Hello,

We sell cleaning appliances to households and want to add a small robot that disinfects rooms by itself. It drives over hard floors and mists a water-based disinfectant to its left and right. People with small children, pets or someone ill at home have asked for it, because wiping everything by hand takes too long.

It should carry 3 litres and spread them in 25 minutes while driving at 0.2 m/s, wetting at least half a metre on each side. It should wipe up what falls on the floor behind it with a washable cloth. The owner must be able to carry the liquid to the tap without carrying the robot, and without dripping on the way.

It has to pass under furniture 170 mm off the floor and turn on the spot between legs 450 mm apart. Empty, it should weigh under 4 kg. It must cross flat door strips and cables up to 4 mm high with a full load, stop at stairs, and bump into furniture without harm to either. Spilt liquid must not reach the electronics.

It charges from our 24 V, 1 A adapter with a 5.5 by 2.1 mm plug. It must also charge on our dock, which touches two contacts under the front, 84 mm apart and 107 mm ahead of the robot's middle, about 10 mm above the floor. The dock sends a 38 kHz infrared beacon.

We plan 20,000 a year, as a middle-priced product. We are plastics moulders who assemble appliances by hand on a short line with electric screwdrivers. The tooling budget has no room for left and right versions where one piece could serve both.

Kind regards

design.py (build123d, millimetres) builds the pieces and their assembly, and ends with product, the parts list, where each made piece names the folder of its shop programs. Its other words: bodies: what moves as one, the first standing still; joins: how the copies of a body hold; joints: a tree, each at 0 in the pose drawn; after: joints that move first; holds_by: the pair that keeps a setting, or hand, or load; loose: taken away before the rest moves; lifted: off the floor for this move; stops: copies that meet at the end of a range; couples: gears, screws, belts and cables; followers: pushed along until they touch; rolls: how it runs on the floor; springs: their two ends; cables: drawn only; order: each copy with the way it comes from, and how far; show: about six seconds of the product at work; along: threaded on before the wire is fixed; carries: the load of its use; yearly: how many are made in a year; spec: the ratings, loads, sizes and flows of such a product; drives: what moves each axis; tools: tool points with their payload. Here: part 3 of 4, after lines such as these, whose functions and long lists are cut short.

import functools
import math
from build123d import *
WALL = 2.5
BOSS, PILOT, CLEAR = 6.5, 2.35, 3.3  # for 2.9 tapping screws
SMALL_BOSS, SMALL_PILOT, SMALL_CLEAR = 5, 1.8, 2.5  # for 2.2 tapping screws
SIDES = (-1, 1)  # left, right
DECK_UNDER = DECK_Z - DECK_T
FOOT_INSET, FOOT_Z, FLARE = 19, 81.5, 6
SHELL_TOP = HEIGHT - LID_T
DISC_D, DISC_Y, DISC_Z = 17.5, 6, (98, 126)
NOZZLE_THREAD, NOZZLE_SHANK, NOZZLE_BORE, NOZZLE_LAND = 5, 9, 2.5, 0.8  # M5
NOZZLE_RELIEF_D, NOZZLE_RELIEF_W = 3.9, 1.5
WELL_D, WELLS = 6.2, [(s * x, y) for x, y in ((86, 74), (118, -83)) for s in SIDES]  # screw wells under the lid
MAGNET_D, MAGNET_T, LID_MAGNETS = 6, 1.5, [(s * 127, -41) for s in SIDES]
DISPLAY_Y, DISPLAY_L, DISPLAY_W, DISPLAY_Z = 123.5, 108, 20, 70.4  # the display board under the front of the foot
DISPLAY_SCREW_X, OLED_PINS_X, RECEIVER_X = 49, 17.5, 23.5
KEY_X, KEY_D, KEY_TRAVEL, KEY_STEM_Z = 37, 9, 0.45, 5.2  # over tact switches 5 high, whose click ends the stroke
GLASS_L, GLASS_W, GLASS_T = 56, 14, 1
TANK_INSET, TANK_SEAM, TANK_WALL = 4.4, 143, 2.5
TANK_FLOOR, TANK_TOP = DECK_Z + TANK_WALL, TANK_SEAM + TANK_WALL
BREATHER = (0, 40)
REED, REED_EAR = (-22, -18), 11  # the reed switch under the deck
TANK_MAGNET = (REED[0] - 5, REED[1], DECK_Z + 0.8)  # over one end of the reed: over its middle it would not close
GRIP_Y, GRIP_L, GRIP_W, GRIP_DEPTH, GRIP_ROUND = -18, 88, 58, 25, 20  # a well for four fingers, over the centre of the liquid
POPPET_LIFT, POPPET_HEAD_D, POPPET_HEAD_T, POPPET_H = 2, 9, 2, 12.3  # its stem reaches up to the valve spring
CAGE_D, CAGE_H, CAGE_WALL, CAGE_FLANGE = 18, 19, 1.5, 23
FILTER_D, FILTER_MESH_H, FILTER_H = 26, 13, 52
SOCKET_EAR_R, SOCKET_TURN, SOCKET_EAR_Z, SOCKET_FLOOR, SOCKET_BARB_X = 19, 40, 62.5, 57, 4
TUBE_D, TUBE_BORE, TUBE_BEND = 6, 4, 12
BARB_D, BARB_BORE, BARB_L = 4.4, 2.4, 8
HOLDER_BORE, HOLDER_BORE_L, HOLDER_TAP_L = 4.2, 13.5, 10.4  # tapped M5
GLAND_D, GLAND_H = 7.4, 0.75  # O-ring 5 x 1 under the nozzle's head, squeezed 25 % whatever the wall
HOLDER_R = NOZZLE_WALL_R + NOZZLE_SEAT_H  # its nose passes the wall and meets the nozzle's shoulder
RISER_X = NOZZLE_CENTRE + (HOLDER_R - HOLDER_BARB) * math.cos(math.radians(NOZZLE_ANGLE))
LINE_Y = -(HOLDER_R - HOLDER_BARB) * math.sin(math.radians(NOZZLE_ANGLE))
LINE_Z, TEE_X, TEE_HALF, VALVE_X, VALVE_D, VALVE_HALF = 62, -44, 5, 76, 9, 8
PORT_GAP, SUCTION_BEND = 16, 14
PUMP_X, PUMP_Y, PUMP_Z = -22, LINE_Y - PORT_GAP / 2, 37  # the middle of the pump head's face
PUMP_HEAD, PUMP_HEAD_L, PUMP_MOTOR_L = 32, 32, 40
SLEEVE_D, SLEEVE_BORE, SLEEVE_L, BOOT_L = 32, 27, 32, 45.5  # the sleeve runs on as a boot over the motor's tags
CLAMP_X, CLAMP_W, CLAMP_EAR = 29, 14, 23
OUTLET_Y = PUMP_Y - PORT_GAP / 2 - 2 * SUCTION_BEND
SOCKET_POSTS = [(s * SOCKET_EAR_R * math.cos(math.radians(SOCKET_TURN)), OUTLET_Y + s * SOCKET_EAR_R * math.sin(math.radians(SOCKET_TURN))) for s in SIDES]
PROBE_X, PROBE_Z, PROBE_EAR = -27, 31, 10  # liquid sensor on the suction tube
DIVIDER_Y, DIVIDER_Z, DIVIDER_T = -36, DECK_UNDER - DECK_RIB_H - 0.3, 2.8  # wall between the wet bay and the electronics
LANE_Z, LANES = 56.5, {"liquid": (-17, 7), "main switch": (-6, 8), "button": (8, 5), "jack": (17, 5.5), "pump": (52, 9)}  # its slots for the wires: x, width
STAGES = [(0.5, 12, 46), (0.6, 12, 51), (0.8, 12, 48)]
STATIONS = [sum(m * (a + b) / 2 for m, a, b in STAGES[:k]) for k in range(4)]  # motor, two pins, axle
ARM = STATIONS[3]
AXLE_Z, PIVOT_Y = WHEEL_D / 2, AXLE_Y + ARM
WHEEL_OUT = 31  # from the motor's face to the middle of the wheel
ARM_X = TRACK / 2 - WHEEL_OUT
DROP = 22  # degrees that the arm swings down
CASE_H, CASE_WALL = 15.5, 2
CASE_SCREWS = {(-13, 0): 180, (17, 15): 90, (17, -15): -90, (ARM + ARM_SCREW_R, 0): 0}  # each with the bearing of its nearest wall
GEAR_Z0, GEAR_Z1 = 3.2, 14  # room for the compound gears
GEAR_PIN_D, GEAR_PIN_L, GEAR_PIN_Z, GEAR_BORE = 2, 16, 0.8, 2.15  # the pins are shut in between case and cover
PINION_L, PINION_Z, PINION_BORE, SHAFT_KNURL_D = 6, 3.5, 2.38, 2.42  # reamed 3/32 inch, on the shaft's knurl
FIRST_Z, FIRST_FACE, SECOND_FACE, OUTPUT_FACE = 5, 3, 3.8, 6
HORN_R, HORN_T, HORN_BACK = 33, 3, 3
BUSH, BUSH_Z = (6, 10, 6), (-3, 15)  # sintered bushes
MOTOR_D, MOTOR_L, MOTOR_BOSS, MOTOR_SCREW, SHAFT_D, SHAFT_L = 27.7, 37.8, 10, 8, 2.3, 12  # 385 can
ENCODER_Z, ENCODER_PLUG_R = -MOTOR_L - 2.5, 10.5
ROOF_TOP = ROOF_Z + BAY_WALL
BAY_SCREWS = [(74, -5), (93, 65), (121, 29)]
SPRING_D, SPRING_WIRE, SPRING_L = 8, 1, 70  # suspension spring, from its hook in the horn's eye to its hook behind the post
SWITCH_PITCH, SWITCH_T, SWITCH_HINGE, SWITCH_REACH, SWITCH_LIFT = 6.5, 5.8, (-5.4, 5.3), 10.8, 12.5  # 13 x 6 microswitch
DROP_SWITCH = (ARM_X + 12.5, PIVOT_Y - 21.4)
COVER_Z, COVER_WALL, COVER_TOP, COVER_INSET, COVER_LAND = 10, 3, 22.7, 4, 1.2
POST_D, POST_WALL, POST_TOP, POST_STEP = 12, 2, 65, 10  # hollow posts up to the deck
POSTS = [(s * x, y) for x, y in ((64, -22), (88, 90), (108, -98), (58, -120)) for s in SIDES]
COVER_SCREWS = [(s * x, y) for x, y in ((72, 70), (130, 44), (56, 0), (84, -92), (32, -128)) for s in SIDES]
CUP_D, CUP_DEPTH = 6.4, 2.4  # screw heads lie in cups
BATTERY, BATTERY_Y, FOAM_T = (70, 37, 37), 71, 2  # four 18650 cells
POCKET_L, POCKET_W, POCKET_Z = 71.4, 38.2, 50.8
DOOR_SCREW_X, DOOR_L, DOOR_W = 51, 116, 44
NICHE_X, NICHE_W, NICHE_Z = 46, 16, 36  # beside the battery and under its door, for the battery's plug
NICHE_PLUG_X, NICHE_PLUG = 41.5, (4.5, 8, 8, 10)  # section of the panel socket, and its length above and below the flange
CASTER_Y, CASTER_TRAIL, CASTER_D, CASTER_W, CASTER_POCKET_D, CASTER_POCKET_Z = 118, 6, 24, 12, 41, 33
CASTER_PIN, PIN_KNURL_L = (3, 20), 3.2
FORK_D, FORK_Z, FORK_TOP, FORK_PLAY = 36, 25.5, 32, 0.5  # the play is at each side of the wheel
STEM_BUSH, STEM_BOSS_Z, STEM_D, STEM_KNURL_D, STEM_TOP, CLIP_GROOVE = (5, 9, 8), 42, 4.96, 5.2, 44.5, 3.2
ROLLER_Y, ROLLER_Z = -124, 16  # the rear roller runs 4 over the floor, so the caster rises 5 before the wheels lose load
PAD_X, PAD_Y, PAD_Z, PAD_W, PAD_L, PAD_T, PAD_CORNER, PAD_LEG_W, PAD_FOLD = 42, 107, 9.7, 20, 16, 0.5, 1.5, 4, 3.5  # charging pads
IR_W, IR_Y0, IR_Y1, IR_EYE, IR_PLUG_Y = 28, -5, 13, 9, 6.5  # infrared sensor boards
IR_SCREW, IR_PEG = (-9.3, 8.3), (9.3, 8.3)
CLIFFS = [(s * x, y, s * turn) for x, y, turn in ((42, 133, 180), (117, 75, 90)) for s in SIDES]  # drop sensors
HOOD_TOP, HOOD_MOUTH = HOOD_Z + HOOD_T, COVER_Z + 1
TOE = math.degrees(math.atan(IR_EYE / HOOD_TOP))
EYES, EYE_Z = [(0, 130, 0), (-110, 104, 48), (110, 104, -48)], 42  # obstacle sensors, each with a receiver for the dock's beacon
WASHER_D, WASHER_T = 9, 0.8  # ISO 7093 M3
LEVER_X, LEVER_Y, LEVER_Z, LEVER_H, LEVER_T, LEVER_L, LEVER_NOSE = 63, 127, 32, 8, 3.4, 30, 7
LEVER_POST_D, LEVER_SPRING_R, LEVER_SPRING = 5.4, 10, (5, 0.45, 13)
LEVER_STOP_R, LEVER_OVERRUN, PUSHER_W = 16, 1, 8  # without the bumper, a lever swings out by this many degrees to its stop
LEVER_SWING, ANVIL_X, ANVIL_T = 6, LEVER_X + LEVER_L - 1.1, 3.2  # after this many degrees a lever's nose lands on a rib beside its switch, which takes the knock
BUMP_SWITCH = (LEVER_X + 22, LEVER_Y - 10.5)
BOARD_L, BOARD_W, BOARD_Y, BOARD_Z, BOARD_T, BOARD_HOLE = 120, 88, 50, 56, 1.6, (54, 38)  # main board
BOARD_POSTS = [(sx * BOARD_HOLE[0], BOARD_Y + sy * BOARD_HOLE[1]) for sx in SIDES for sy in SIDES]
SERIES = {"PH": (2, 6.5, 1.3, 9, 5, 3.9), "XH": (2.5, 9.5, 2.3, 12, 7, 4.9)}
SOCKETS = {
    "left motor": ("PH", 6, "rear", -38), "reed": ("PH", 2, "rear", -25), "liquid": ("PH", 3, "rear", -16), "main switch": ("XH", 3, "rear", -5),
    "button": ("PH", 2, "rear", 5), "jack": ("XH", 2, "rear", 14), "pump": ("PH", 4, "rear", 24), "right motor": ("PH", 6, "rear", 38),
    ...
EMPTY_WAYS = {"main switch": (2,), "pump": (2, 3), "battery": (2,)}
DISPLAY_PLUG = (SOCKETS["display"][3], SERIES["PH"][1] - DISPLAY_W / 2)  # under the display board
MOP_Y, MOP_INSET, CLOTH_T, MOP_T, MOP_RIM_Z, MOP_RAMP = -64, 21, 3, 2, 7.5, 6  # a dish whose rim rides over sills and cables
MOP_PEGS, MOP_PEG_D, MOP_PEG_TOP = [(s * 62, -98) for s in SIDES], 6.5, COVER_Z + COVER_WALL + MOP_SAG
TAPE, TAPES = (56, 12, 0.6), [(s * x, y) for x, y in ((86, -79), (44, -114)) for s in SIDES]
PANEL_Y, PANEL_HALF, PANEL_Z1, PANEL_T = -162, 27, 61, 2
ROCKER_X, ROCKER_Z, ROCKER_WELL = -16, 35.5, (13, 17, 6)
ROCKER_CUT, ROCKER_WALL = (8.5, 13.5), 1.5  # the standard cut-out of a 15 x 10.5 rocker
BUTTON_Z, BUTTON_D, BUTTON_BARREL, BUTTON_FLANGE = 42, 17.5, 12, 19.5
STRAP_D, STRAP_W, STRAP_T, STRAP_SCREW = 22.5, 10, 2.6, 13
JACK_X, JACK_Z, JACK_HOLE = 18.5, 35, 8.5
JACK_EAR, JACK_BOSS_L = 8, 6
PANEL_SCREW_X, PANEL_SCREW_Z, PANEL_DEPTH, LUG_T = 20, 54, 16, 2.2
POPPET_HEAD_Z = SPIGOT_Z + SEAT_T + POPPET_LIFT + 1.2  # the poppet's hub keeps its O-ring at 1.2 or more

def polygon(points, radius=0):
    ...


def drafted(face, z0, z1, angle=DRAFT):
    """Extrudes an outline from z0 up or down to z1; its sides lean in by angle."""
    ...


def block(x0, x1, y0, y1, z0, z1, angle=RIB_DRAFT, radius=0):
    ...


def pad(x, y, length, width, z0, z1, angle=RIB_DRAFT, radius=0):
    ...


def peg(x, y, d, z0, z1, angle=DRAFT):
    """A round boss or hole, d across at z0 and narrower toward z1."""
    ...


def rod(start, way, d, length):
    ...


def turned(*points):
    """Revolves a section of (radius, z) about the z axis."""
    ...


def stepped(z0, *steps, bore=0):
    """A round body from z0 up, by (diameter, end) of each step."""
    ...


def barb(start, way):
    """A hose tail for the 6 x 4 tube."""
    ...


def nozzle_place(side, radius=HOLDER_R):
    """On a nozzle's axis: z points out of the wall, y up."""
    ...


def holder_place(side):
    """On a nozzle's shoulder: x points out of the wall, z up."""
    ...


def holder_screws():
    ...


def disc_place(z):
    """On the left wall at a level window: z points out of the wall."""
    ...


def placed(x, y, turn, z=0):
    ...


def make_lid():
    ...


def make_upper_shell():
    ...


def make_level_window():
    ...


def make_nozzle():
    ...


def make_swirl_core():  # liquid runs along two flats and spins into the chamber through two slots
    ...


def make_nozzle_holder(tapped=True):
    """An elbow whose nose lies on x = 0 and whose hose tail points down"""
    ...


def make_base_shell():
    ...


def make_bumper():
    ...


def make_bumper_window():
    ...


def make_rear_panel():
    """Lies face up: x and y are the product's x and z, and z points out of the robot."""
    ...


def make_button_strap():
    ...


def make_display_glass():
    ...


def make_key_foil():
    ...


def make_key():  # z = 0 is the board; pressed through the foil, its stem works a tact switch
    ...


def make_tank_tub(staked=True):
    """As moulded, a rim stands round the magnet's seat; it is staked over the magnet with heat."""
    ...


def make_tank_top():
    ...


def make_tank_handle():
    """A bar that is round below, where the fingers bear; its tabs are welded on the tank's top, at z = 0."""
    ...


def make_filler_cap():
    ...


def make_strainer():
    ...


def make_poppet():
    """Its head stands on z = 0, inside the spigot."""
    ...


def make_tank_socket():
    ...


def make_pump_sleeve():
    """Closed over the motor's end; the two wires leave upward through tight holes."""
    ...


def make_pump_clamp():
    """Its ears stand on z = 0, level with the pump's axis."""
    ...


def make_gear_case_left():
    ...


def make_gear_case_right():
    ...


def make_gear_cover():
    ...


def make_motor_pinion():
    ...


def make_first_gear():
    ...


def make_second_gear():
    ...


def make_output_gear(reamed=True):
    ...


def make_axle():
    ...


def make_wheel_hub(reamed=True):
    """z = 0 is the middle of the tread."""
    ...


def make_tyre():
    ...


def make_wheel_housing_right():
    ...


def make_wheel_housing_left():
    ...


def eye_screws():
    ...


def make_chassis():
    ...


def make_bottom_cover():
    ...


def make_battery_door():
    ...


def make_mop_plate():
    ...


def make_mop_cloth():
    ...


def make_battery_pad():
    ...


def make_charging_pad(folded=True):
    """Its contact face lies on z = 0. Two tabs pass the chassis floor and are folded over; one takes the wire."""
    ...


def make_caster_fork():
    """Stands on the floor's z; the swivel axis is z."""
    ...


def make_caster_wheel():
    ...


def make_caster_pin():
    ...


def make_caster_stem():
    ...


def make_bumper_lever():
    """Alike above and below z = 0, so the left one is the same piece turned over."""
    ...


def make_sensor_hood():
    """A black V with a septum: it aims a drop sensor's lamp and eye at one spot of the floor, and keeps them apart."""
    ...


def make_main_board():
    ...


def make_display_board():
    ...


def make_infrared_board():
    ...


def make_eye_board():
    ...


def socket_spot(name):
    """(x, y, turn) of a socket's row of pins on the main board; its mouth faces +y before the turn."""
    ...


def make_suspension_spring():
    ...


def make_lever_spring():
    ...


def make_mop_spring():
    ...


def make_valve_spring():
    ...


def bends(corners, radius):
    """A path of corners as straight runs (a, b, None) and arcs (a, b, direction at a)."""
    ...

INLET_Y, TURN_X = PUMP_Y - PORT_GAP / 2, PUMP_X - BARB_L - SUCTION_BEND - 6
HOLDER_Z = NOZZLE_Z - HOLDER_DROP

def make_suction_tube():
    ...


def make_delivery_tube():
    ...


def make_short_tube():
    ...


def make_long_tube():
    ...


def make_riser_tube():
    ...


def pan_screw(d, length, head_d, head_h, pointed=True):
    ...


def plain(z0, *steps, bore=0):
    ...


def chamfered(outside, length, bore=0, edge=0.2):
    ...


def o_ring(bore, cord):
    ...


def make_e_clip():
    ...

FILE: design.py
def make_wheel_motor():
    with BuildPart() as motor:
        add(stepped(ENCODER_Z, (MOTOR_BOSS, -MOTOR_L), (MOTOR_D - 1, 5.5 - MOTOR_L), (MOTOR_D, 0), (MOTOR_BOSS, 2), bore=SHAFT_D + 0.06))
        add([peg(0, s * MOTOR_SCREW, 2.5, 0, -4, 0) for s in SIDES], mode=Mode.SUBTRACT)  # M2.5
        add([pad(0, s * 9, 2.8, 0.4, -MOTOR_L, ENCODER_Z, 0) for s in SIDES])  # terminals, soldered to the encoder board
    return motor.part


def make_encoder_board():
    back = ENCODER_Z - 1.2
    with BuildPart() as board:
        add(stepped(back, (MOTOR_D, ENCODER_Z), bore=4))
        add(pad(ENCODER_PLUG_R, 0, 4.5, 12, back, back - 7, 0))  # 6-way socket with its plug
        add([Rot(0, 0, a) * pad(8.8, 0, 1.6, 4, back, back - 4, 0) for a in (135, 225)])  # two Hall sensors
    return board.part


def make_switch_case():
    with BuildPart() as case:
        add(block(-6.4, 6.4, -1.5, 5, 0, SWITCH_T, 0, 0.4))
        add([block(x - 0.25, x + 0.25, -5, -1.5, SWITCH_T / 2 - 0.6, SWITCH_T / 2 + 0.6, 0) for x in (-5.08, 0, 5.08)])
        add([peg(s * SWITCH_PITCH / 2, 0, 2, 0, SWITCH_T, 0) for s in SIDES] + [peg(*SWITCH_HINGE, 1.3, SWITCH_T / 2 - 1.7, SWITCH_T / 2 + 1.7, 0), block(-2.75, -0.25, 2.2, 5, SWITCH_T / 2 - 0.85, SWITCH_T / 2 + 0.85, 0)], mode=Mode.SUBTRACT)
    return case.part


def make_switch_lever():
    with BuildPart() as lever:
        with Locations(Location((*SWITCH_HINGE, SWITCH_T / 2), (0, 0, SWITCH_LIFT))):
            Cylinder(0.6, 3.2)
            Box(SWITCH_REACH, 0.3, 3.2, align=(Align.MIN, Align.CENTER, Align.CENTER))
        add(rod((-1.5, 4, SWITCH_T / 2), (0, 1, 0), 1.6, 2.06))  # the plunger
    return lever.part


def make_battery():
    length, width, high = BATTERY
    with BuildPart() as pack:
        with BuildSketch(Plane.YZ):
            RectangleRounded(width, high, 9.2)
        extrude(amount=length / 2, both=True)
    return pack.part


def make_battery_socket():
    """A panel socket with the battery's plug in it; its flange bears on z = 0 from below."""
    thick, wide, above, below = NICHE_PLUG
    with BuildPart() as socket:
        add([pad(0, 0, thick, wide, -below, above, 0), pad(0, 0, thick + 2.5, wide + 3, 0, -1.5, 0)])
        add([Plane.YZ * drafted(polygon([(s * (wide / 2 - 0.1), WALL + 0.05), (s * (wide / 2 + 0.6), WALL + 0.05), (s * (wide / 2 - 0.1), above)]), -1.5, 1.5, 0) for s in SIDES])  # snap wedges
    return socket.part


def make_pump():
    """The head's face lies on x = 0 with both ports toward -x."""
    tail, ports = PUMP_HEAD_L + PUMP_MOTOR_L, [(0, s * PORT_GAP / 2, 0) for s in SIDES]
    with BuildPart() as pump:
        with BuildSketch(Plane.YZ):
            RectangleRounded(PUMP_HEAD, PUMP_HEAD, 7)
        extrude(amount=PUMP_HEAD_L)
        add([rod((PUMP_HEAD_L, 0, 0), (1, 0, 0), MOTOR_D, PUMP_MOTOR_L)] + [barb(p, (-1, 0, 0)) for p in ports])
        add(peg(9, 0, 10, 0, PUMP_HEAD / 2 + 4, 0))  # the cap of its bypass valve
        add([block(tail, tail + 5, s * 9 - 0.2, s * 9 + 0.2, -1.4, 1.4, 0) for s in SIDES])
        add([rod((5, y, 0), (-1, 0, 0), BARB_BORE, BARB_L + 5) for _, y, _ in ports] + [rod((4, 0, 0), (1, 0, 0), 22, 3)], mode=Mode.SUBTRACT)  # ports and diaphragm chamber
        add(rod((PUMP_HEAD_L, 0, 0), (1, 0, 0), SHAFT_D + 0.06, PUMP_MOTOR_L), mode=Mode.SUBTRACT)
        add(block(PUMP_HEAD_L - 10, PUMP_HEAD_L, -8, 8, -8, PUMP_HEAD, 0), mode=Mode.SUBTRACT)  # crank room
    return pump.part


def make_pump_rotor():
    with BuildPart() as rotor:
        add([rod((PUMP_HEAD_L - 8, 0, 0), (1, 0, 0), SHAFT_D, PUMP_MOTOR_L + 10), rod((PUMP_HEAD_L - 8, 0, 1.5), (1, 0, 0), 10, 7.9), rod((PUMP_HEAD_L + PUMP_MOTOR_L + 0.1, 0, 0), (1, 0, 0), 5, 1)])
    return rotor.part


def make_tee():
    ways = [Vector(-1, 0, 0), Vector(1, 0, 0), Vector(0, 0, -1)]
    with BuildPart() as tee:
        add([rod((0, 0, 0), way, 6.5, TEE_HALF) for way in ways] + [barb(way * TEE_HALF, way) for way in ways])
        add([rod((-20, 0, 0), ways[1], BARB_BORE, 40), rod((0, 0, 0), ways[2], BARB_BORE - 0.1, 20)], mode=Mode.SUBTRACT)
    return tee.part


def make_anti_drip_valve():
    with BuildPart() as valve:
        add([rod((-VALVE_HALF, 0, 0), (1, 0, 0), VALVE_D, 2 * VALVE_HALF), rod((2, 0, 0), (1, 0, 0), VALVE_D + 2, 3)] + [barb((s * VALVE_HALF, 0, 0), (s, 0, 0)) for s in SIDES])
        add(rod((-20, 0, 0), (1, 0, 0), BARB_BORE, 40), mode=Mode.SUBTRACT)
    return valve.part


def make_filter():
    """A mesh cup that is pushed over the strainer, and pulled out by its stem."""
    r, foot, grip = FILTER_D / 2, CAGE_FLANGE / 2, lambda z: CAGE_D / 2 - 0.02 - 0.6 * (z - 0.8) / (CAGE_H - 0.8)
    low, high = FILTER_MESH_H + 1, CAGE_H + 0.5
    with BuildPart() as cup:
        add(turned((foot, -0.5), (r, -0.5), (r, low + 1), (grip(high) + 1.5, low + 1), (grip(high) + 1.5, high + 1.5), (0, high + 1.5), (0, high), (grip(high), high), (grip(low), low), (foot, low)))
        add(pad(0, 0, 14, 2, high + 1, FILTER_H, 0, 0.8))
        add([Rot(0, 0, a) * block(foot - 2, r + 1, -4.5, 4.5, 0.9, FILTER_MESH_H, 0) for a in range(0, 360, 60)], mode=Mode.SUBTRACT)
    return cup.part


def make_infrared_lens():
    """A 3 mm lamp or phototransistor that looks down; its leads meet the board at z = 0, where they are bent."""
    with BuildPart() as lens:
        add([stepped(-5.3, (3, -2.5), (3.8, -1.5)), Pos(Z=-5.3) * Solid.make_sphere(1.49)] + [pad(0, s * 1.27, 0.4, 0.4, -0.05, -1.5, 0) for s in SIDES])
    return lens.part


def make_liquid_sensor():
    """A fork that looks through the tube; it stands on z = 0."""
    tube_z = PUMP_Z - PROBE_Z
    with BuildPart() as sensor:
        add([pad(0, 0, 12, 15, 0, tube_z + 6, 0, 1), pad(0, -PROBE_EAR + 1, 8, 11, 0, 2, 0, 2)])
        add([rod((-7, 0, tube_z), (1, 0, 0), TUBE_D, 14), pad(0, 0, 14, TUBE_D - 0.6, tube_z, tube_z + 7, 0), peg(0, -PROBE_EAR, CLEAR, 0, 2, 0), peg(0, -PROBE_EAR, 6, 2, 14, 0)], mode=Mode.SUBTRACT)
    return sensor.part


def make_reed_switch():
    """Its top lies on z = 0; the ear is screwed to a boss."""
    with BuildPart() as reed:
        add([pad(0, 0, 14, 7, 0, -7.5, 0, 1), block(0, REED_EAR + 4, -3.5, 3.5, -7.5, -6, 0, 1)])
        add(peg(REED_EAR, 0, SMALL_CLEAR, -6, -7.5, 0), mode=Mode.SUBTRACT)
    return reed.part


def make_rocker_housing():
    """The rim's underside lies on z = 0, the long side along y."""
    with BuildPart() as housing:
        add([pad(0, 0, 10.5, 15, 0, 1.5, 0, 1), pad(0, 0, ROCKER_CUT[0] - 0.1, ROCKER_CUT[1] - 0.1, 0, -10.5, 0)])
        add([Plane.YZ * drafted(polygon([(s * 6.6, -1.55), (s * 7.2, -1.55), (s * 6.6, -7)]), -1.8, 1.8, 0) for s in SIDES])  # snap wedges
        add([pad(0, y, 2.8, 0.8, -10.5, -16.5, 0) for y in (0, 5)])
        add([pad(0, 0, 6.8, 11.2, 2, -4, 0), rod((-3.85, 0, 0.75), (1, 0, 0), 1.3, 7.7)], mode=Mode.SUBTRACT)
    return housing.part


def make_rocker():
    with BuildPart() as rocker:
        with BuildSketch(Plane.YZ.rotated((11, 0, 0)).shift_origin((0, 0, 0))) as side:
            Circle(5.4)
            Polygon((0, 1), (5.4, 2.1), (5.4, -2), (-5.4, -2), (-5.4, 2.1), align=None, mode=Mode.INTERSECT)
        extrude(amount=3.25, both=True)
        add(rod((-3.8, 0, 0), (1, 0, 0), 1.2, 7.6))
    return rocker.part


def make_button_body():
    with BuildPart() as body:
        add(stepped(-15, (BUTTON_BARREL, 0), (BUTTON_FLANGE, 1)))
        add(peg(0, 0, 8.1, 1, -8, 0), mode=Mode.SUBTRACT)
        add([pad(s * 3, 0, 0.5, 2.5, -15, -20, 0) for s in SIDES])
    return body.part


def make_button_dome():
    r = BUTTON_D / 2
    with BuildPart() as dome:
        with BuildSketch(Plane.XZ):
            with BuildLine():
                Polyline((r, 3.2), (r, 2), (4, 2), (4, -7), (0, -7), (0, 7))
                TangentArc((0, 7), (r, 3.2), tangent=(1, 0))
            make_face()
        revolve(axis=Axis.Z)
    return dome.part


def make_jack():
    """5.5 x 2.1 socket with two ears; its mouth lies on z = 0."""
    with BuildPart() as jack:
        add([peg(0, 0, 10, 0, -13, 0), pad(0, 0, 6, 2 * JACK_EAR + 5, -JACK_BOSS_L, -JACK_BOSS_L - 1.5, 0, 2)])
        add([stepped(-9, (6.3, 0), bore=2)] + [peg(0, s * JACK_EAR, SMALL_CLEAR, -JACK_BOSS_L, -10, 0) for s in SIDES], mode=Mode.SUBTRACT)
        add([pad(s * 3, 0, 0.4, 2.4, -13, -18, 0) for s in SIDES])
    return jack.part


def make_hook_tape():
    with BuildPart() as tape:
        add(pad(0, 0, *TAPE[:2], 0, TAPE[2], 0, 0.5))
    return tape.part


def make_oled():
    with BuildPart() as oled:
        add([pad(0, 0, 38, 12, 4, 5, 0), pad(-1, 0, 30, 11.5, 5, 6.5, 0), pad(OLED_PINS_X, 0, 2.5, 10, 0, 4, 0)])
    return oled.part


def connector(series, ways):
    """A JST side-entry socket with its keyed plug, the row of pins on the x axis and way 1 toward +x."""
    pitch, edge, back, length, high, beyond = SERIES[series]
    half, mouth = ((ways - 1) * pitch + beyond) / 2, edge - 0.3
    with BuildPart() as socket:
        add([block(-half, half, -back, mouth, 0, high - 0.2, 0), block(0.6 - half, half - 0.6, mouth, length, 0.5, high - 0.5, 0), pad(0, mouth + 0.8, 2, 3, high - 0.5, high, 0)])
    return socket.part


def connector_name(series, ways):
    return f"{'Connector' if series == 'PH' else 'Power connector'} {ways}P"


# ---------------------------------------------------------------- where the copies stand

NAMES = {-1: "left", 1: "right"}
ARMS = [Plane((s * ARM_X, PIVOT_Y, AXLE_Z), x_dir=(0, -1, 0), z_dir=(s, 0, 0)).location for s in SIDES]
PANEL = Plane.XZ.offset(-PANEL_Y).location
MAIN_BOARD, DISPLAY = Pos(0, BOARD_Y, BOARD_Z), Pos(0, DISPLAY_Y, DISPLAY_Z)
PUMP, OUTLET, CASTER = Pos(PUMP_X, PUMP_Y, PUMP_Z), Pos(0, OUTLET_Y), Pos(0, CASTER_Y)
ALONG_X, OVER = Rot(0, 90, 0), Rot(180, 0, 0)
ROCKER = PANEL * Pos(ROCKER_X, ROCKER_Z, -ROCKER_WELL[2])
BUTTON, JACK = PANEL * Pos(0, BUTTON_Z), PANEL * Pos(JACK_X, JACK_Z, -PANEL_T)
INFRARED = [placed(*cliff, HOOD_TOP) for cliff in CLIFFS] + [placed(*eye, EYE_Z) * Plane.XZ.location for eye in EYES]
INFRARED_NAMES = ["left front cliff", "right front cliff", "left side cliff", "right side cliff", "middle eye", "left eye", "right eye"]
INFRARED_BOARDS = [f"Infrared board-{k + 1}" for k in range(len(CLIFFS))] + [f"Eye board-{k + 1}" for k in range(len(EYES))]
LAMPS, PHOTOTRANSISTORS = ([place * Pos(s * IR_EYE, 0) * Rot(0, s * TOE, 0) for place in INFRARED[:4]] for s in (1, -1))
FLIPPED = Pos(0, 0, SWITCH_T) * Rot(0, 180, 0)
SWITCHES = {
    "left drop": Pos(-DROP_SWITCH[0], DROP_SWITCH[1], ROOF_TOP),
    "right drop": Pos(*DROP_SWITCH, ROOF_TOP) * FLIPPED,
    "left bumper": Pos(-BUMP_SWITCH[0], BUMP_SWITCH[1], LEVER_Z - SWITCH_T / 2) * FLIPPED,
    "right bumper": Pos(*BUMP_SWITCH, LEVER_Z - SWITCH_T / 2),
}
LEVER_TOP = LEVER_Z + LEVER_H / 2 + 0.2
SPRING_ENDS = [[(s * (ARM_X + HORN_T / 2), PIVOT_Y - along, AXLE_Z + HORN_R) for along in (0, SPRING_L)] for s in SIDES]
LEVER_SPRING_ENDS = [[(s * (LEVER_X + LEVER_SPRING_R), LEVER_Y - LEVER_T / 2 - along, LEVER_Z) for along in (0, LEVER_SPRING[2])] for s in SIDES]
WASHERS = {"eyes": [Pos(*at) for at in eye_screws()], "levers": [Pos(s * LEVER_X, LEVER_Y, LEVER_TOP) for s in SIDES], "mop": [Pos(x, y, MOP_PEG_TOP) for x, y in MOP_PEGS]}
SCREWS = {
    "cliffs": [place * Pos(*IR_SCREW, BOARD_T) for place in INFRARED[:4]],
    **{where: [place * Pos(Z=WASHER_T) for place in places] for where, places in WASHERS.items()},
    "housings": [Pos(s * x, y, AXLE_Z + WALL) for s in SIDES for x, y in BAY_SCREWS],
    "panel": [Pos(s * PANEL_SCREW_X, PANEL_Y + PANEL_DEPTH + LUG_T + 0.03, PANEL_SCREW_Z) * Rot(-90, 0, 0) for s in SIDES],
    "strap": [BUTTON * Pos(0, s * STRAP_SCREW, STRAP_T) for s in SIDES],
    "pump": [Pos(CLAMP_X, PUMP_Y + s * CLAMP_EAR, PUMP_Z + WALL) for s in SIDES],
    "liquid sensor": [Pos(PROBE_X, OUTLET_Y - PROBE_EAR, PROBE_Z + 2)],
    "board": [Pos(x, y, BOARD_Z + BOARD_T) for x, y in BOARD_POSTS],
    "socket": [Pos(x, y, SOCKET_EAR_Z + WALL) for x, y in SOCKET_POSTS],
    "deck": [Pos(x, y, POST_TOP - 3.2) * OVER for x, y in POSTS],
    "wells": [Pos(x, y, TANK_FLOOR) for x, y in WELLS],
    "cover": [Pos(x, y, COVER_Z + CUP_DEPTH) * OVER for x, y in COVER_SCREWS],
    "door": [Pos(s * DOOR_SCREW_X, BATTERY_Y, COVER_Z + CUP_DEPTH) * OVER for s in SIDES],
}
SMALL_SCREWS = {NAMES[s]: [arm * Pos(x, y, CASE_H + CASE_WALL) for x, y in CASE_SCREWS] for s, arm in zip(SIDES, ARMS)}
SMALL_SCREWS["holders"] = [Pos(x, y, SHELL_TOP - 2) for x, y in holder_screws()]
SWITCH_SCREWS = [Pos(s * (x + SWITCH_PITCH / 2), y, z) for x, y, z in ((*DROP_SWITCH, ROOF_TOP + SWITCH_T), (*BUMP_SWITCH, LEVER_Z + SWITCH_T / 2)) for s in SIDES]
SHORT_SCREWS = {
    "jack": [JACK * Pos(0, s * JACK_EAR, -JACK_BOSS_L - 1.5) * OVER for s in SIDES],
    "reed": [Pos(REED[0] + REED_EAR, REED[1], DECK_UNDER - 7.5) * OVER],
    "display": [DISPLAY * Pos(s * DISPLAY_SCREW_X, 0) * OVER for s in SIDES],
}
# Every socket by its name: series and ways, and its place
PLUGS = {name: (SOCKETS[name][:2], MAIN_BOARD * placed(*socket_spot(name), BOARD_T)) for name in SOCKETS}
PLUGS |= {name + " sensor": (SOCKETS[name][:2], place * Pos(0, IR_PLUG_Y, BOARD_T)) for name, place in zip(INFRARED_NAMES, INFRARED)}
PLUGS["display board"] = (SOCKETS["display"][:2], DISPLAY * Pos(*DISPLAY_PLUG) * OVER)
# Hose clamps by their tube: the root of each tail, and the way it points
TAILS = {
    "Suction tube-1": [((SOCKET_BARB_X, OUTLET_Y, SOCKET_FLOOR), (0, 0, -1)), ((PUMP_X, INLET_Y, PUMP_Z), (-1, 0, 0))],
    "Delivery tube-1": [((PUMP_X, LINE_Y, PUMP_Z), (-1, 0, 0)), ((TEE_X, LINE_Y, LINE_Z - TEE_HALF), (0, 0, -1))],
    "Short tube-1": [((TEE_X - TEE_HALF, LINE_Y, LINE_Z), (-1, 0, 0)), ((VALVE_HALF - VALVE_X, LINE_Y, LINE_Z), (1, 0, 0))],
    "Long tube-1": [((TEE_X + TEE_HALF, LINE_Y, LINE_Z), (1, 0, 0)), ((VALVE_X - VALVE_HALF, LINE_Y, LINE_Z), (-1, 0, 0))],
    **{f"Riser tube-{k}": [((s * (VALVE_X + VALVE_HALF), LINE_Y, LINE_Z), (s, 0, 0)), ((s * RISER_X, LINE_Y, HOLDER_Z), (0, 0, -1))] for k, s in enumerate(SIDES, 1)},
}


def every(groups):
    return [place for places in groups.values() for place in places]


def named(piece, groups, group):
    """The names of one group's copies."""
    first = sum(len(groups[g]) for g in list(groups)[: list(groups).index(group)])
    return [f"{piece}-{first + k + 1}" for k in range(len(groups[group]))]


def plug(name):
    kind = PLUGS[name][0]
    return f"{connector_name(*kind)}-{[n for n in PLUGS if PLUGS[n][0] == kind].index(name) + 1}"


def copies(part, places):
    return [place * part for place in places]


if __name__ == "__main__":
    sockets = lambda *kind: copies(connector(*kind), [place for other, place in PLUGS.values() if other == kind])
    on_arms = lambda x=0, z=0: [arm * Pos(x, 0, z) for arm in ARMS]
    caster_pins = [Pos(0, CASTER_Y - CASTER_TRAIL, CASTER_D / 2) * ALONG_X, Pos(0, ROLLER_Y, ROLLER_Z) * ALONG_X]
    assembly = Compound(children=[
        Pos() * make_chassis(),  # Chassis-1
        Pos() * make_base_shell(),  # Base shell-1
        Pos() * make_bottom_cover(),  # Bottom cover-1
        Pos() * make_bumper(),  # Bumper-1
        Pos() * make_bumper_window(),  # Bumper window-1
        Pos() * make_upper_shell(),  # Upper shell-1
        Pos() * make_lid(),  # Lid-1
        *copies(make_level_window(), map(disc_place, DISC_Z)),  # Level window
        *copies(make_nozzle(), map(nozzle_place, SIDES)),  # Nozzle
        *copies(make_swirl_core(), map(nozzle_place, SIDES)),  # Swirl core
        *copies(chamfered(MAGNET_D, MAGNET_T, edge=0.15), [Pos(x, y, z) for z in (SHELL_TOP - MAGNET_T, SHELL_TOP) for x, y in LID_MAGNETS] + [Pos(*TANK_MAGNET)]),  # Magnet
        PANEL * make_rear_panel(),  # Rear panel-1
        BUTTON * make_button_strap(),  # Button strap-1
        BUTTON * make_button_body(),  # Button body-1
        BUTTON * make_button_dome(),  # Button dome-1
        ROCKER * make_rocker_housing(),  # Main switch-1
        ROCKER * Pos(Z=0.75) * make_rocker(),  # Rocker-1
        JACK * make_jack(),  # Charging jack-1
        Pos(0, DISPLAY_Y, FOOT_Z - GLASS_T) * make_display_glass(),  # Display glass-1
        Pos(0, DISPLAY_Y, FOOT_Z) * make_key_foil(),  # Key foil-1
        DISPLAY * make_display_board(),  # Display board-1
        DISPLAY * Pos(Z=BOARD_T) * make_oled(),  # OLED-1
        *copies(make_key(), [DISPLAY * Pos(s * KEY_X, 0, BOARD_T) for s in SIDES]),  # Key
        Pos() * make_tank_tub(),  # Tank tub-1
        Pos() * make_tank_top(),  # Tank top-1
        Pos(0, GRIP_Y, TANK_TOP) * make_tank_handle(),  # Tank handle-1
        placed(0, OUTLET_Y, 180, TANK_TOP) * make_filler_cap(),  # Filler cap-1
        OUTLET * Pos(Z=TANK_FLOOR) * make_filter(),  # Filter-1
        Pos(*BREATHER, TANK_TOP) * plain(-TANK_WALL - 1, (5.6, -TANK_WALL), (5, 0), (11, 1.5), bore=1.5),  # Breather-1
        OUTLET * Pos(Z=TANK_FLOOR) * make_strainer(),  # Strainer-1
        OUTLET * Pos(Z=POPPET_HEAD_Z) * make_poppet(),  # Poppet-1
        OUTLET * Pos(Z=POPPET_HEAD_Z - 0.75) * o_ring(6, 1.5),  # Poppet seal-1
        OUTLET * Pos(Z=POPPET_HEAD_Z + POPPET_H) * make_valve_spring(),  # Valve spring-1
        OUTLET * Rot(0, 0, SOCKET_TURN) * make_tank_socket(),  # Tank socket-1
        OUTLET * Pos(Z=DECK_UNDER - 1.3) * o_ring(13.5, 2),  # Socket seal-1
        Pos(*REED, DECK_UNDER) * make_reed_switch(),  # Reed switch-1
        Pos(PROBE_X, OUTLET_Y, PROBE_Z) * make_liquid_sensor(),  # Liquid sensor-1
        PUMP * make_pump(),  # Pump-1
        PUMP * make_pump_rotor(),  # Pump rotor-1
        Pos(CLAMP_X - SLEEVE_L / 2, PUMP_Y, PUMP_Z) * ALONG_X * make_pump_sleeve(),  # Pump sleeve-1
        Pos(CLAMP_X, PUMP_Y, PUMP_Z) * make_pump_clamp(),  # Pump clamp-1
        Pos() * make_suction_tube(),  # Suction tube-1
        Pos() * make_delivery_tube(),  # Delivery tube-1
        Pos(VALVE_HALF - VALVE_X + 0.5, LINE_Y, LINE_Z) * make_short_tube(),  # Short tube-1
        Pos(TEE_X + TEE_HALF + 0.5, LINE_Y, LINE_Z) * make_long_tube(),  # Long tube-1
        *copies(make_riser_tube(), [placed(0, LINE_Y, turn) for turn in (180, 0)]),  # Riser tube
        Pos(TEE_X, LINE_Y, LINE_Z) * make_tee(),  # Tee-1
        *copies(make_anti_drip_valve(), [placed(s * VALVE_X, LINE_Y, turn, LINE_Z) for s, turn in zip(SIDES, (180, 0))]),  # Anti-drip valve
        *copies(make_nozzle_holder(), map(holder_place, SIDES)),  # Nozzle holder
        *copies(o_ring(5, 1), [nozzle_place(s, HOLDER_R - GLAND_H / 2) for s in SIDES]),  # Nozzle seal
        *copies(plain(1.2, (TUBE_D + 1, 4.7), bore=TUBE_D - 0.2), [Plane(root, z_dir=way).location for root, way in every(TAILS)]),  # Hose clamp
        ARMS[0] * make_gear_case_left(),  # Gear case left-1
        ARMS[1] * make_gear_case_right(),  # Gear case right-1
        *copies(make_gear_cover(), ARMS),  # Gear cover
        *copies(make_wheel_motor(), ARMS),  # Wheel motor
        *copies(plain(ENCODER_Z - 6, (SHAFT_D, PINION_Z), (SHAFT_KNURL_D, PINION_Z + PINION_L), (SHAFT_D, SHAFT_L)), ARMS),  # Motor shaft
        *copies(make_encoder_board(), ARMS),  # Encoder board
        *copies(plain(ENCODER_Z - 5.5, (14, ENCODER_Z - 1.7), bore=SHAFT_D), ARMS),  # Encoder magnet
        *copies(pan_screw(2.5, 5, 5, 2.1, pointed=False), [arm * Pos(0, s * MOTOR_SCREW, CASE_WALL) for arm in ARMS for s in SIDES]),  # Motor screw
        *copies(make_motor_pinion(), on_arms(z=PINION_Z)),  # Motor pinion
        *copies(make_first_gear(), on_arms(STATIONS[1])),  # First gear
        *copies(make_second_gear(), on_arms(STATIONS[2])),  # Second gear
        *copies(make_output_gear(), on_arms(ARM)),  # Output gear
        *copies(chamfered(GEAR_PIN_D, GEAR_PIN_L), [arm * Pos(x, 0, GEAR_PIN_Z) for arm in ARMS for x in STATIONS[1:3]]),  # Gear pin
        *copies(chamfered(BUSH[1], BUSH[2], BUSH[0], 0.3), [arm * Pos(ARM, 0, z) for arm in ARMS for z in BUSH_Z]),  # Axle bush
        *copies(make_axle(), on_arms(ARM)),  # Axle
        *copies(make_wheel_hub(), on_arms(ARM, WHEEL_OUT)),  # Wheel hub
        *copies(make_tyre(), on_arms(ARM, WHEEL_OUT)),  # Tyre
        Pos() * make_wheel_housing_left(),  # Wheel housing left-1
        Pos() * make_wheel_housing_right(),  # Wheel housing right-1
        *copies(make_suspension_spring(), [Pos(*start) * Rot(90, 0, 0) for start, _ in SPRING_ENDS]),  # Suspension spring
        *copies(make_switch_case(), SWITCHES.values()),  # Microswitch
        *copies(make_switch_lever(), SWITCHES.values()),  # Microswitch lever
        CASTER * make_caster_fork(),  # Caster fork-1
        CASTER * make_caster_stem(),  # Caster stem-1
        CASTER * Pos(Z=FORK_TOP) * chamfered(STEM_BUSH[1], STEM_BUSH[2], STEM_BUSH[0], 0.3),  # Stem bush-1
        CASTER * Pos(Z=STEM_BOSS_Z + 0.22) * make_e_clip(),  # E-clip-1
        *copies(make_caster_wheel(), caster_pins),  # Caster wheel
        *copies(make_caster_pin(), [place * Pos(Z=-CASTER_PIN[1] / 2) for place in caster_pins]),  # Caster pin
        *copies(make_bumper_lever(), [Pos(s * LEVER_X, LEVER_Y, LEVER_Z) * Rot(0, turn, 0) for s, turn in zip(SIDES, (180, 0))]),  # Bumper lever
        *copies(make_lever_spring(), [Pos(*start) * Rot(90, 0, 0) for start, _ in LEVER_SPRING_ENDS]),  # Lever spring
        *copies(plain(0, (WASHER_D, WASHER_T), bore=3.2), every(WASHERS)),  # Washer
        *copies(make_sensor_hood(), [placed(*cliff) for cliff in CLIFFS]),  # Sensor hood
        *copies(make_infrared_board(), INFRARED[:4]),  # Infrared board
        *copies(make_infrared_lens(), LAMPS),  # Infrared lamp
        *copies(make_infrared_lens(), PHOTOTRANSISTORS),  # Phototransistor
        *copies(make_eye_board(), INFRARED[4:]),  # Eye board
        *copies(make_charging_pad(), [Pos(s * PAD_X, PAD_Y, PAD_Z) for s in SIDES]),  # Charging pad
        MAIN_BOARD * make_main_board(),  # Main board-1
        *sockets("PH", 2),  # Connector 2P
        *sockets("PH", 3),  # Connector 3P
        *sockets("PH", 4),  # Connector 4P
        *sockets("PH", 5),  # Connector 5P
        *sockets("PH", 6),  # Connector 6P
        *sockets("PH", 8),  # Connector 8P
        *sockets("XH", 2),  # Power connector 2P
        *sockets("XH", 3),  # Power connector 3P
        *sockets("XH", 4),  # Power connector 4P
        Pos(0, BATTERY_Y, COVER_Z + WALL + BATTERY[2] / 2) * make_battery(),  # Battery-1
        Pos(NICHE_PLUG_X, BATTERY_Y, NICHE_Z) * make_battery_socket(),  # Battery socket-1
        Pos(0, BATTERY_Y, POCKET_Z - FOAM_T) * make_battery_pad(),  # Battery pad-1
        Pos(0, BATTERY_Y) * make_battery_door(),  # Battery door-1
        Pos() * make_mop_plate(),  # Mop plate-1
        *copies(make_hook_tape(), [Pos(x, y, CLOTH_T) for x, y in TAPES]),  # Hook tape
        Pos() * make_mop_cloth(),  # Mop cloth-1
        *copies(make_mop_spring(), [Pos(x, y, MOP_PEG_TOP + WASHER_T) for x, y in MOP_PEGS]),  # Mop spring
        *copies(pan_screw(2.9, 9.5, 5.5, 2.4), every(SCREWS)),  # Screw
        *copies(pan_screw(2.2, 9.5, 4.2, 1.8), every(SMALL_SCREWS)),  # Small screw
        *copies(pan_screw(2.2, 6.5, 4.2, 1.8), every(SHORT_SCREWS)),  # Short screw

        *copies(pan_screw(1.7, 10, 3.2, 1.4), SWITCH_SCREWS),  # Switch screw
    ])


# ---------------------------------------------------------------- the product

UP, DOWN, FRONT, REAR = [0, 0, 1], [0, 0, -1], [0, 1, 0], [0, -1, 0]
WHITE, PALE, GREY, BLACK = "#f6f6f4 plastic", "#d8d8d6 plastic", "#3c3c3e plastic", "black plastic"
MOTOR = "brushed DC motor 385, 12 V 4 W, 4500 rpm, knurled shaft, with two-channel Hall encoder"
MICROSWITCH = "KW10 lever microswitch 12.8 x 5.8, 1 A"
PUMP_UNIT = "diaphragm pump with brushed DC motor 385, 12 V 5 W, 3 bar, 0.12 l/min, with built-in bypass valve 3.5 bar"
ROCKER_UNIT = "KCD11 snap-in rocker switch 15 x 10.5, 3 A"
BUTTON_UNIT = "domed push button 12 mm, momentary, 2 A"
HOSE = {"bought": "polyether polyurethane tube 6 x 4, 10 bar", "material": "TPE", "finish": "#d8e4ea plastic", "tube": TUBE_D}
RED_WIRE, BLACK_WIRE, WHITE_WIRE = "#c02020", "#202020", "#f0f0f0"
WIRE_COLOURS = {
    2: [RED_WIRE, BLACK_WIRE], 3: [RED_WIRE, WHITE_WIRE, BLACK_WIRE], 5: [RED_WIRE, WHITE_WIRE, BLACK_WIRE, "#e07820", "#e0c020"],
    6: [RED_WIRE, BLACK_WIRE, "#e07820", "#208040", "#e0c020", "#2050c0"], 8: [RED_WIRE, BLACK_WIRE] + 6 * [WHITE_WIRE],
}  # from way 1 on
RATIOS = [wheel / pinion for _, pinion, wheel in STAGES]


def made(name, material, finish, **more):
    return {name: {"folder": name.lower().replace(" ", "_"), "material": material, "finish": finish, **more}}


def point(place, *at):
    return [round(v, 3) for v in (place * Pos(*at)).position]


def way(place, *along):
    return [round(b - a, 4) for a, b in zip(place.position, (place * Pos(*along)).position)]


def put(names, direction=None, travel=40):
    return {"put": [names] if isinstance(names, str) else list(names)} | ({"from": list(direction), "travel": travel} if direction else {})


def group(name, *steps):
    return {"group": name, "steps": list(steps)}


def pair(piece, k=1):
    return [f"{piece}-{2 * k - 1}", f"{piece}-{2 * k}"]


def screws(where):
    return named("Screw", SCREWS, where)


def clamp_step(tube_name, end):
    return {"put": [named("Hose clamp", TAILS, tube_name)[end]], "in_place": "opened"}


def hose_steps(*tubes, ends=(0, 1)):
    return [step for name in tubes for step in ({"put": [name], "in_place": "threaded"}, *(clamp_step(name, end) for end in ends))]


def pins(count):
    """Places of the ways across a small plug, from way 1 on."""
    return [((count - 1) / 2 - k) * SERIES["PH"][0] for k in range(count)]


def wired(socket):
    """Places of a socket's ways that carry a wire, from way 1 on."""
    series, count = PLUGS[socket][0]
    return [((count - 1) / 2 - k) * SERIES[series][0] for k in range(count) if k + 1 not in EMPTY_WAYS.get(socket, ())]


def ahead(socket, length, pin=0):
    (series, _), place = PLUGS[socket]
    *_, end, high, _ = SERIES[series]
    return point(place, pin, end + length, high / 2)


def wire(corners, d, colour, end="frame"):
    """Its bends have a radius of 3.4 diameters."""
    runs = bends(corners, 3.4 * d)
    through = [["frame", list(a), list(turn or (b - a).normalized())] for a, b, turn in runs]
    return {"d": d, "finish": colour + " plastic", "through": through + [[end, list(runs[-1][1]), through[-1][2]]]}


def loom(socket, length, middle, tails, d=1.1, end="frame"):
    """Wires side by side: `length` straight out of a socket of the main board, round the middle corners, then each along its own tail."""
    wires = []
    for pin, tail, colour in zip(wired(socket), tails, WIRE_COLOURS[len(tails)]):
        aside = Vector(ahead(socket, 0, pin)) - Vector(ahead(socket, 0)) + Vector(0, 0, 0.6 * pin)
        wires.append(wire([ahead(socket, 0, pin), ahead(socket, length, pin), *(Vector(corner) + aside for corner in middle), *tail], d, colour, end))
    return wires


def plug_to_plug(socket, length, other, last, *middle):
    """Wired one to one: each way goes to the way of the same number."""
    return loom(socket, length, middle, [[ahead(other, last, pin), ahead(other, 0, pin)] for pin in wired(other)])


def side_cables(k, s):
    side, x = NAMES[s], lambda *p: (s * p[0], *p[1:])
    encoder = [point(ARMS[k - 1], ENCODER_PLUG_R, pin, ENCODER_Z - 8.2) for pin in pins(6)]
    drop = [point(SWITCHES[side + " drop"], *at, SWITCH_T / 2) for at in ((0, -5.5), (-5.33, -3.4))]
    bump = [point(SWITCHES[side + " bumper"], at, -3.4, SWITCH_T / 2) for at in (-5.08, 0)]
    return [
        *loom(side + " motor", 14, [x(28, -10, AXLE_Z)], [[x(28, *p[1:]), p] for p in encoder], end=side + " arm"),
        *loom(side + " drop", 7, [x(77, 53, 64.5), x(117, 53, 64.5)], [[x(117, *p[1:]), p] for p in drop]),
        *loom(side + " bumper", 16.4, [], [[(*p[:2], 60), (*p[:2], p[2] + 0.6)] for p in bump]),
        *(lead for name, length, last in (("front cliff", 8, 10), ("side cliff", 21, 11), ("eye", 38, 10.5)) for lead in plug_to_plug(f"{side} {name}", length, f"{side} {name} sensor", last)),
    ]


def slot(socket):
    """A loom's way through the dividing wall."""
    return [(LANES[socket][0], y, LANE_Z) for y in (DIVIDER_Y + 8, DIVIDER_Y - 8)]


def rear_pair(socket, lane, *tags):
    """Two wires over the pump to the tags of a part in the rear panel."""
    return loom(socket, 10, [*slot(socket), (lane, -75, 59), (lane, -120, 57)], [[(tag[0], -130, tag[2]), tag] for tag in tags], 1.4)


def sensor_steps(k):
    name, lenses = INFRARED_NAMES[k], [put([f"Infrared lamp-{k + 1}", f"Phototransistor-{k + 1}"], DOWN, 8)] if k < len(CLIFFS) else []
    return [group(name, put(INFRARED_BOARDS[k]), put(plug(name + " sensor"), way(INFRARED[k], 0, 0, 1), 8), *lenses), put("@" + name, UP, 30)]


def holder_steps(k, s):
    """The hose's end is leaned into the empty tank well and takes the holder there; then the nose is pushed out through the wall."""
    return [group(f"holder {k}", put(f"Nozzle holder-{k}"), put(f"Nozzle seal-{k}", way(nozzle_place(s), 0, 0, 1), 5)), {"put": [f"@holder {k}"], "path": [way(nozzle_place(s), 0, 0, -28), [0, 0, 35]]}, clamp_step(f"Riser tube-{k}", 1)]


def drive_steps(k, s):
    side, out, inward = NAMES[s], [s, 0, 0], [-s, 0, 0]
    return [
        group(side + " motor", put([f"{n}-{k}" for n in ("Wheel motor", "Motor shaft", "Encoder board", "Encoder magnet")]), put(f"Motor pinion-{k}", out, 12)),
        group(side + " axle", put(f"Output gear-{k}"), put(f"Axle-{k}", out, 25)),
        group(side + " cover", put(f"Gear cover-{k}"), put(f"Axle bush-{2 * k}", inward, 10)),
        group(side + " wheel", put(f"Wheel hub-{k}"), {"put": [f"Tyre-{k}"], "in_place": "poured"}),  # injected over the hub
        group(
            side + " drive", put(f"Gear case {side}-1"), put([f"Axle bush-{2 * k - 1}", *pair("Gear pin", k)], out, 22), put(f"@{side} motor", inward, 25), put(pair("Motor screw", k), out, 22),
            put(f"First gear-{k}", out, 16), put(f"@{side} axle", out, 22), put(f"Second gear-{k}", out, 16), put(f"@{side} cover", out, 25),
            put(named("Small screw", SMALL_SCREWS, side), out, 14), put(f"@{side} wheel", out, 20),
        ),
    ]


def drive_bodies(k, s):
    side = NAMES[s]
    return {
        f"{side} arm": [f"Gear case {side}-1", f"Gear cover-{k}", f"Wheel motor-{k}", f"Encoder board-{k}", *pair("Motor screw", k), *pair("Gear pin", k), *pair("Axle bush", k), *named("Small screw", SMALL_SCREWS, side)],
        f"{side} wheel": [f"{n}-{k}" for n in ("Axle", "Output gear", "Wheel hub", "Tyre")],
        f"{side} second gear": [f"Second gear-{k}"],
        f"{side} first gear": [f"First gear-{k}"],
        f"{side} rotor": [f"{n}-{k}" for n in ("Motor shaft", "Motor pinion", "Encoder magnet")],
        f"{side} lever": [f"Bumper lever-{k}"],
    }


def drive_joints(k, s):
    side, arm = NAMES[s], ARMS[k - 1]
    shafts = zip(("rotor", "first gear", "second gear", "wheel"), STATIONS, (PINION_Z, FIRST_Z + 4, GEAR_Z1 - 5, 9))
    return [
        {"name": f"{side} arm", "type": "hinge", "on": "frame", "moves": f"{side} arm", "at": point(arm, 0, 0, 7), "axis": [1, 0, 0], "range": [0, DROP], "lifted": True, "holds_by": "load"},  # the robot's weight holds it up against its spring
        *({"name": f"{side} {name}", "type": "hinge", "on": f"{side} arm", "moves": f"{side} {name}", "at": point(arm, x, 0, z), "axis": [-1, 0, 0]} for name, x, z in shafts),
        {"name": f"{side} lever", "type": "hinge", "on": "frame", "moves": f"{side} lever", "at": [s * LEVER_X, LEVER_Y, LEVER_Z], "axis": [0, 0, -s], "range": [-LEVER_OVERRUN, LEVER_SWING]},
    ]


def drive_joins(k, s):
    case = f"Gear case {NAMES[s]}-1"
    return [
        [f"Motor pinion-{k}", f"Motor shaft-{k}", "press"], [f"Output gear-{k}", f"Axle-{k}", "press"], [f"Wheel hub-{k}", f"Axle-{k}", "press"], [f"Tyre-{k}", f"Wheel hub-{k}", "overmould"],
        [f"Axle bush-{2 * k - 1}", case, "press"], [f"Axle bush-{2 * k}", f"Gear cover-{k}", "press"], *([pin, case, "press"] for pin in pair("Gear pin", k)),
        [f"Charging pad-{k}", "Chassis-1", "stake"],  # its tabs are folded over
        [f"Swirl core-{k}", f"Nozzle-{k}", "press"], *([tape, "Mop plate-1", "glue"] for tape in pair("Hook tape", k)),
        [f"Level window-{k}", "Upper shell-1", "glue"], [f"Magnet-{k}", "Upper shell-1", "glue"], [f"Magnet-{k + 2}", "Lid-1", "glue"],
        [f"Riser tube-{k}", f"Anti-drip valve-{k}", "clamp"], [f"Riser tube-{k}", f"Nozzle holder-{k}", "clamp"],
    ]


TWO = list(enumerate(SIDES, 1))
TANK_PARTS = ["Tank tub-1", "Tank top-1", "Tank handle-1", "Strainer-1", "Breather-1", "Magnet-5", "Valve spring-1"]
LID_AWAY = 200
TANK_MIDDLE = [0, GRIP_Y, (TANK_FLOOR + TANK_SEAM) / 2]

product = {
    "name": "Household surface disinfection robot",
    "yearly": 20000,
    "pieces": {
        **made("Chassis", "PC-ABS", PALE), **made("Base shell", "PC-ABS", WHITE), **made("Bottom cover", "PC-ABS", PALE), **made("Battery door", "PC-ABS", PALE),
        **made("Bumper", "PC-ABS", WHITE), **made("Bumper window", "PC", "#060606 plastic"), **made("Upper shell", "PC-ABS", WHITE), **made("Lid", "acrylic", "#fbfcfb plastic"),
        **made("Level window", "PC", "#71715c plastic"), **made("Rear panel", "ABS", "#262627 plastic"), **made("Button strap", "PC", "#18181a plastic"),
        **made("Display glass", "PC", "clear"), **made("Key", "PC", "#dcdcdc plastic"), **made("Key foil", "PET", "clear", flexible=True),
        **made("Nozzle holder", "PP", WHITE, threads=[{"male": False, "d": NOZZLE_THREAD, "pitch": 0.8, "from": [-GLAND_H, 0, 0], "to": [-HOLDER_TAP_L, 0, 0]}]),
        **made("Swirl core", "PP", WHITE), **made("Nozzle", "brass C360", "gold", threads=[{"male": True, "d": NOZZLE_THREAD, "pitch": 0.8, "from": [0, 0, -NOZZLE_RELIEF_W], "to": [0, 0, -NOZZLE_SHANK]}]),
        **made("Tank tub", "HDPE", "#e6ece8 plastic", set=True), **made("Tank top", "HDPE", "#e6ece8 plastic"), **made("Tank handle", "HDPE", "#3070b0 plastic"), **made("Filler cap", "rubber EPDM", "#3070b0 rubber"),
        **made("Strainer", "HDPE", "#e6ece8 plastic"), **made("Poppet", "PP", "#3070b0 plastic"), **made("Tank socket", "PP", "#e6ece8 plastic"), **made("Valve spring", "stainless steel 316", "stainless steel"),
        **made("Pump sleeve", "rubber EPDM", "black rubber"), **made("Pump clamp", "ABS", PALE),
        **made("Gear case left", "PC-ABS", GREY), **made("Gear case right", "PC-ABS", GREY), **made("Gear cover", "PC-ABS", GREY),
        **made("Motor pinion", "brass C360", "brass"), **made("First gear", "acetal (POM)", "#f2efe2 plastic"), **made("Second gear", "PA6", "#e6dfc4 plastic"), **made("Output gear", "acetal (POM)", "#f2efe2 plastic"),
        **made("Axle", "stainless steel 430", "stainless steel"), **made("Wheel hub", "ABS", "#8a8c90 plastic"), **made("Tyre", "TPE", "black rubber"),
        **made("Wheel housing left", "ABS", "#b8babd plastic"), **made("Wheel housing right", "ABS", "#b8babd plastic"), **made("Suspension spring", "stainless steel 304", "stainless steel"),
        **made("Caster fork", "acetal (POM)", BLACK), **made("Caster stem", "stainless steel 430", "stainless steel"), **made("Caster wheel", "PA6", BLACK), **made("Caster pin", "stainless steel 430", "stainless steel"),
        **made("Bumper lever", "acetal (POM)", BLACK), **made("Lever spring", "stainless steel 304", "stainless steel"), **made("Sensor hood", "ABS", BLACK),
        **made("Charging pad", "brass C260", "nickel", set=True), **made("Battery pad", "foam", "#303030 foam"), **made("Mop plate", "ABS", PALE), **made("Mop cloth", "fabric", "#9db8cf fabric"), **made("Mop spring", "stainless steel 304", "stainless steel"),
        **made("Main board", "FR4", "green"), **made("Display board", "FR4", "green"), **made("Infrared board", "FR4", "green"), **made("Eye board", "FR4", "green"),
        "Wheel motor": {"bought": MOTOR, "material": "steel", "finish": "zinc steel", "grams": 75, "threads": [{"male": False, "d": 2.5, "pitch": 0.45, "from": [0, s * MOTOR_SCREW, 0], "to": [0, s * MOTOR_SCREW, -4]} for s in SIDES]},
        "Motor shaft": {"bought": MOTOR, "material": "steel", "finish": "steel", "grams": 1.4},
        "Encoder board": {"bought": MOTOR, "material": "FR4", "finish": "#1e6a38 plastic", "grams": 2.5},
        "Encoder magnet": {"bought": MOTOR, "material": "ferrite", "finish": BLACK, "grams": 2.2},
        "Pump": {"bought": PUMP_UNIT, "material": "PP", "finish": "#9aa0a6 plastic", "grams": 125},
        "Pump rotor": {"bought": PUMP_UNIT, "material": "steel", "finish": "steel", "grams": 6},
        "Battery": {"bought": "lithium-ion battery 4S 18650, 14.8 V 2600 mAh, with protection and thermistor", "material": "cells", "finish": "#1c5cc8 plastic", "grams": 200},
        "Battery socket": {"bought": "snap-in panel socket with keyed plug, 3-way, 3 A", "material": "PA6", "finish": BLACK, "grams": 1},  # socket and plug as one piece
        "Microswitch": {"bought": MICROSWITCH, "material": "pbt", "finish": BLACK, "grams": 0.5},
        "Microswitch lever": {"bought": MICROSWITCH, "material": "stainless steel 301", "finish": "stainless steel", "grams": 0.1},
        "Main switch": {"bought": ROCKER_UNIT, "material": "PA6", "finish": BLACK, "grams": 1.6},
        "Rocker": {"bought": ROCKER_UNIT, "material": "PA6", "finish": BLACK, "grams": 0.3},
        "Button body": {"bought": BUTTON_UNIT, "material": "PA6", "finish": BLACK, "grams": 3},
        "Button dome": {"bought": BUTTON_UNIT, "material": "brass", "finish": "chrome", "grams": 6},
        "Charging jack": {"bought": "DC barrel socket 5.5 x 2.1 with two ears, 24 V 1 A", "material": "PBT", "finish": BLACK, "grams": 2.5},
        "OLED": {"bought": "OLED display module 0.91 inch, 128 x 32, I2C, 3.3 V", "material": "glass", "finish": "#101828 plastic", "grams": 2.5},
        "Reed switch": {"bought": "reed sensor in a case with one ear, 0.5 A", "material": "ABS", "finish": BLACK, "grams": 1.5},
        "Liquid sensor": {"bought": "optical liquid sensor for 6 mm tube, 3.3 V", "material": "PC", "finish": BLACK, "grams": 3},
        "Tee": {"bought": "barbed tee for 4 mm hose", "material": "PP", "finish": WHITE, "grams": 0.8},
        "Anti-drip valve": {"bought": "in-line check valve for 4 mm hose, opens at 0.5 bar, EPDM seat", "material": "PP", "finish": "#3070b0 plastic", "grams": 2},
        "Filter": {"bought": "push-on suction filter, 100 mesh (0.15 mm) stainless gauze in a PP frame", "material": "PP", "finish": "#3070b0 plastic", "grams": 4},
        "Infrared lamp": {"bought": "infrared LED 3 mm, 940 nm, 50 mA", "material": "epoxy", "finish": "#c8d4e8 plastic", "grams": 0.15},
        "Phototransistor": {"bought": "phototransistor SFH309 FA, 3 mm", "material": "epoxy", "finish": BLACK, "grams": 0.15},
        "Hook tape": {"bought": "self-adhesive hook tape 12 x 56", "material": "PA6", "finish": WHITE, "grams": 0.25},
        "Breather": {"bought": "snap-in membrane vent for a 5 mm hole", "material": "TPE", "finish": WHITE, "grams": 0.3},
        "Suction tube": HOSE, "Delivery tube": HOSE, "Short tube": HOSE, "Long tube": HOSE, "Riser tube": HOSE,
        "Hose clamp": {"bought": "spring band hose clamp 6 mm", "material": "stainless steel 301", "finish": "stainless steel", "grams": 0.4},
        "Poppet seal": {"bought": "ORING 6x1.5", "material": "rubber EPDM"},  # a soft grade, 35 Shore A, which the valve spring squeezes by 14 %
        "Socket seal": {"bought": "ORING 13.5x2", "material": "rubber EPDM"}, "Nozzle seal": {"bought": "ORING 5x1", "material": "rubber EPDM"},
        "Axle bush": {"bought": "sintered bronze bush 6 x 10 x 6", "material": "sintered bronze", "finish": "bronze", "grams": 2},
        "Stem bush": {"bought": "sintered bronze bush 5 x 9 x 8", "material": "sintered bronze", "finish": "bronze", "grams": 2.3},
        **{
            connector_name(series, n): {"bought": f"JST {series} {SERIES[series][0]:.1f} side-entry socket with keyed plug, {n}-way, {2 if series == 'PH' else 3} A", "material": "PA6", "finish": "#f2efe2 plastic", "grams": round(0.03 * SERIES[series][4] * n, 2)}
            for series, n, *_ in SOCKETS.values()
        },  # socket and plug as one piece
        "Magnet": {"bought": "MAGNET 6x1.5"}, "Gear pin": {"bought": "ISO2338 2x16"}, "E-clip": {"bought": "DIN6799 3.2"}, "Washer": {"bought": "large or penny washer ISO7093 M3, 9 x 0.8, zinc steel", "material": "steel", "finish": "zinc steel", "grams": 0.35},
        "Motor screw": {"bought": "ISO7045 M2.5x5"},  # ordered with a nylon locking patch
        "Screw": {"bought": "TAPPING 2.9x9.5"}, "Small screw": {"bought": "TAPPING 2.2x9.5"}, "Short screw": {"bought": "TAPPING 2.2x6.5"}, "Switch screw": {"bought": "TAPPING 1.7x10"},
    },
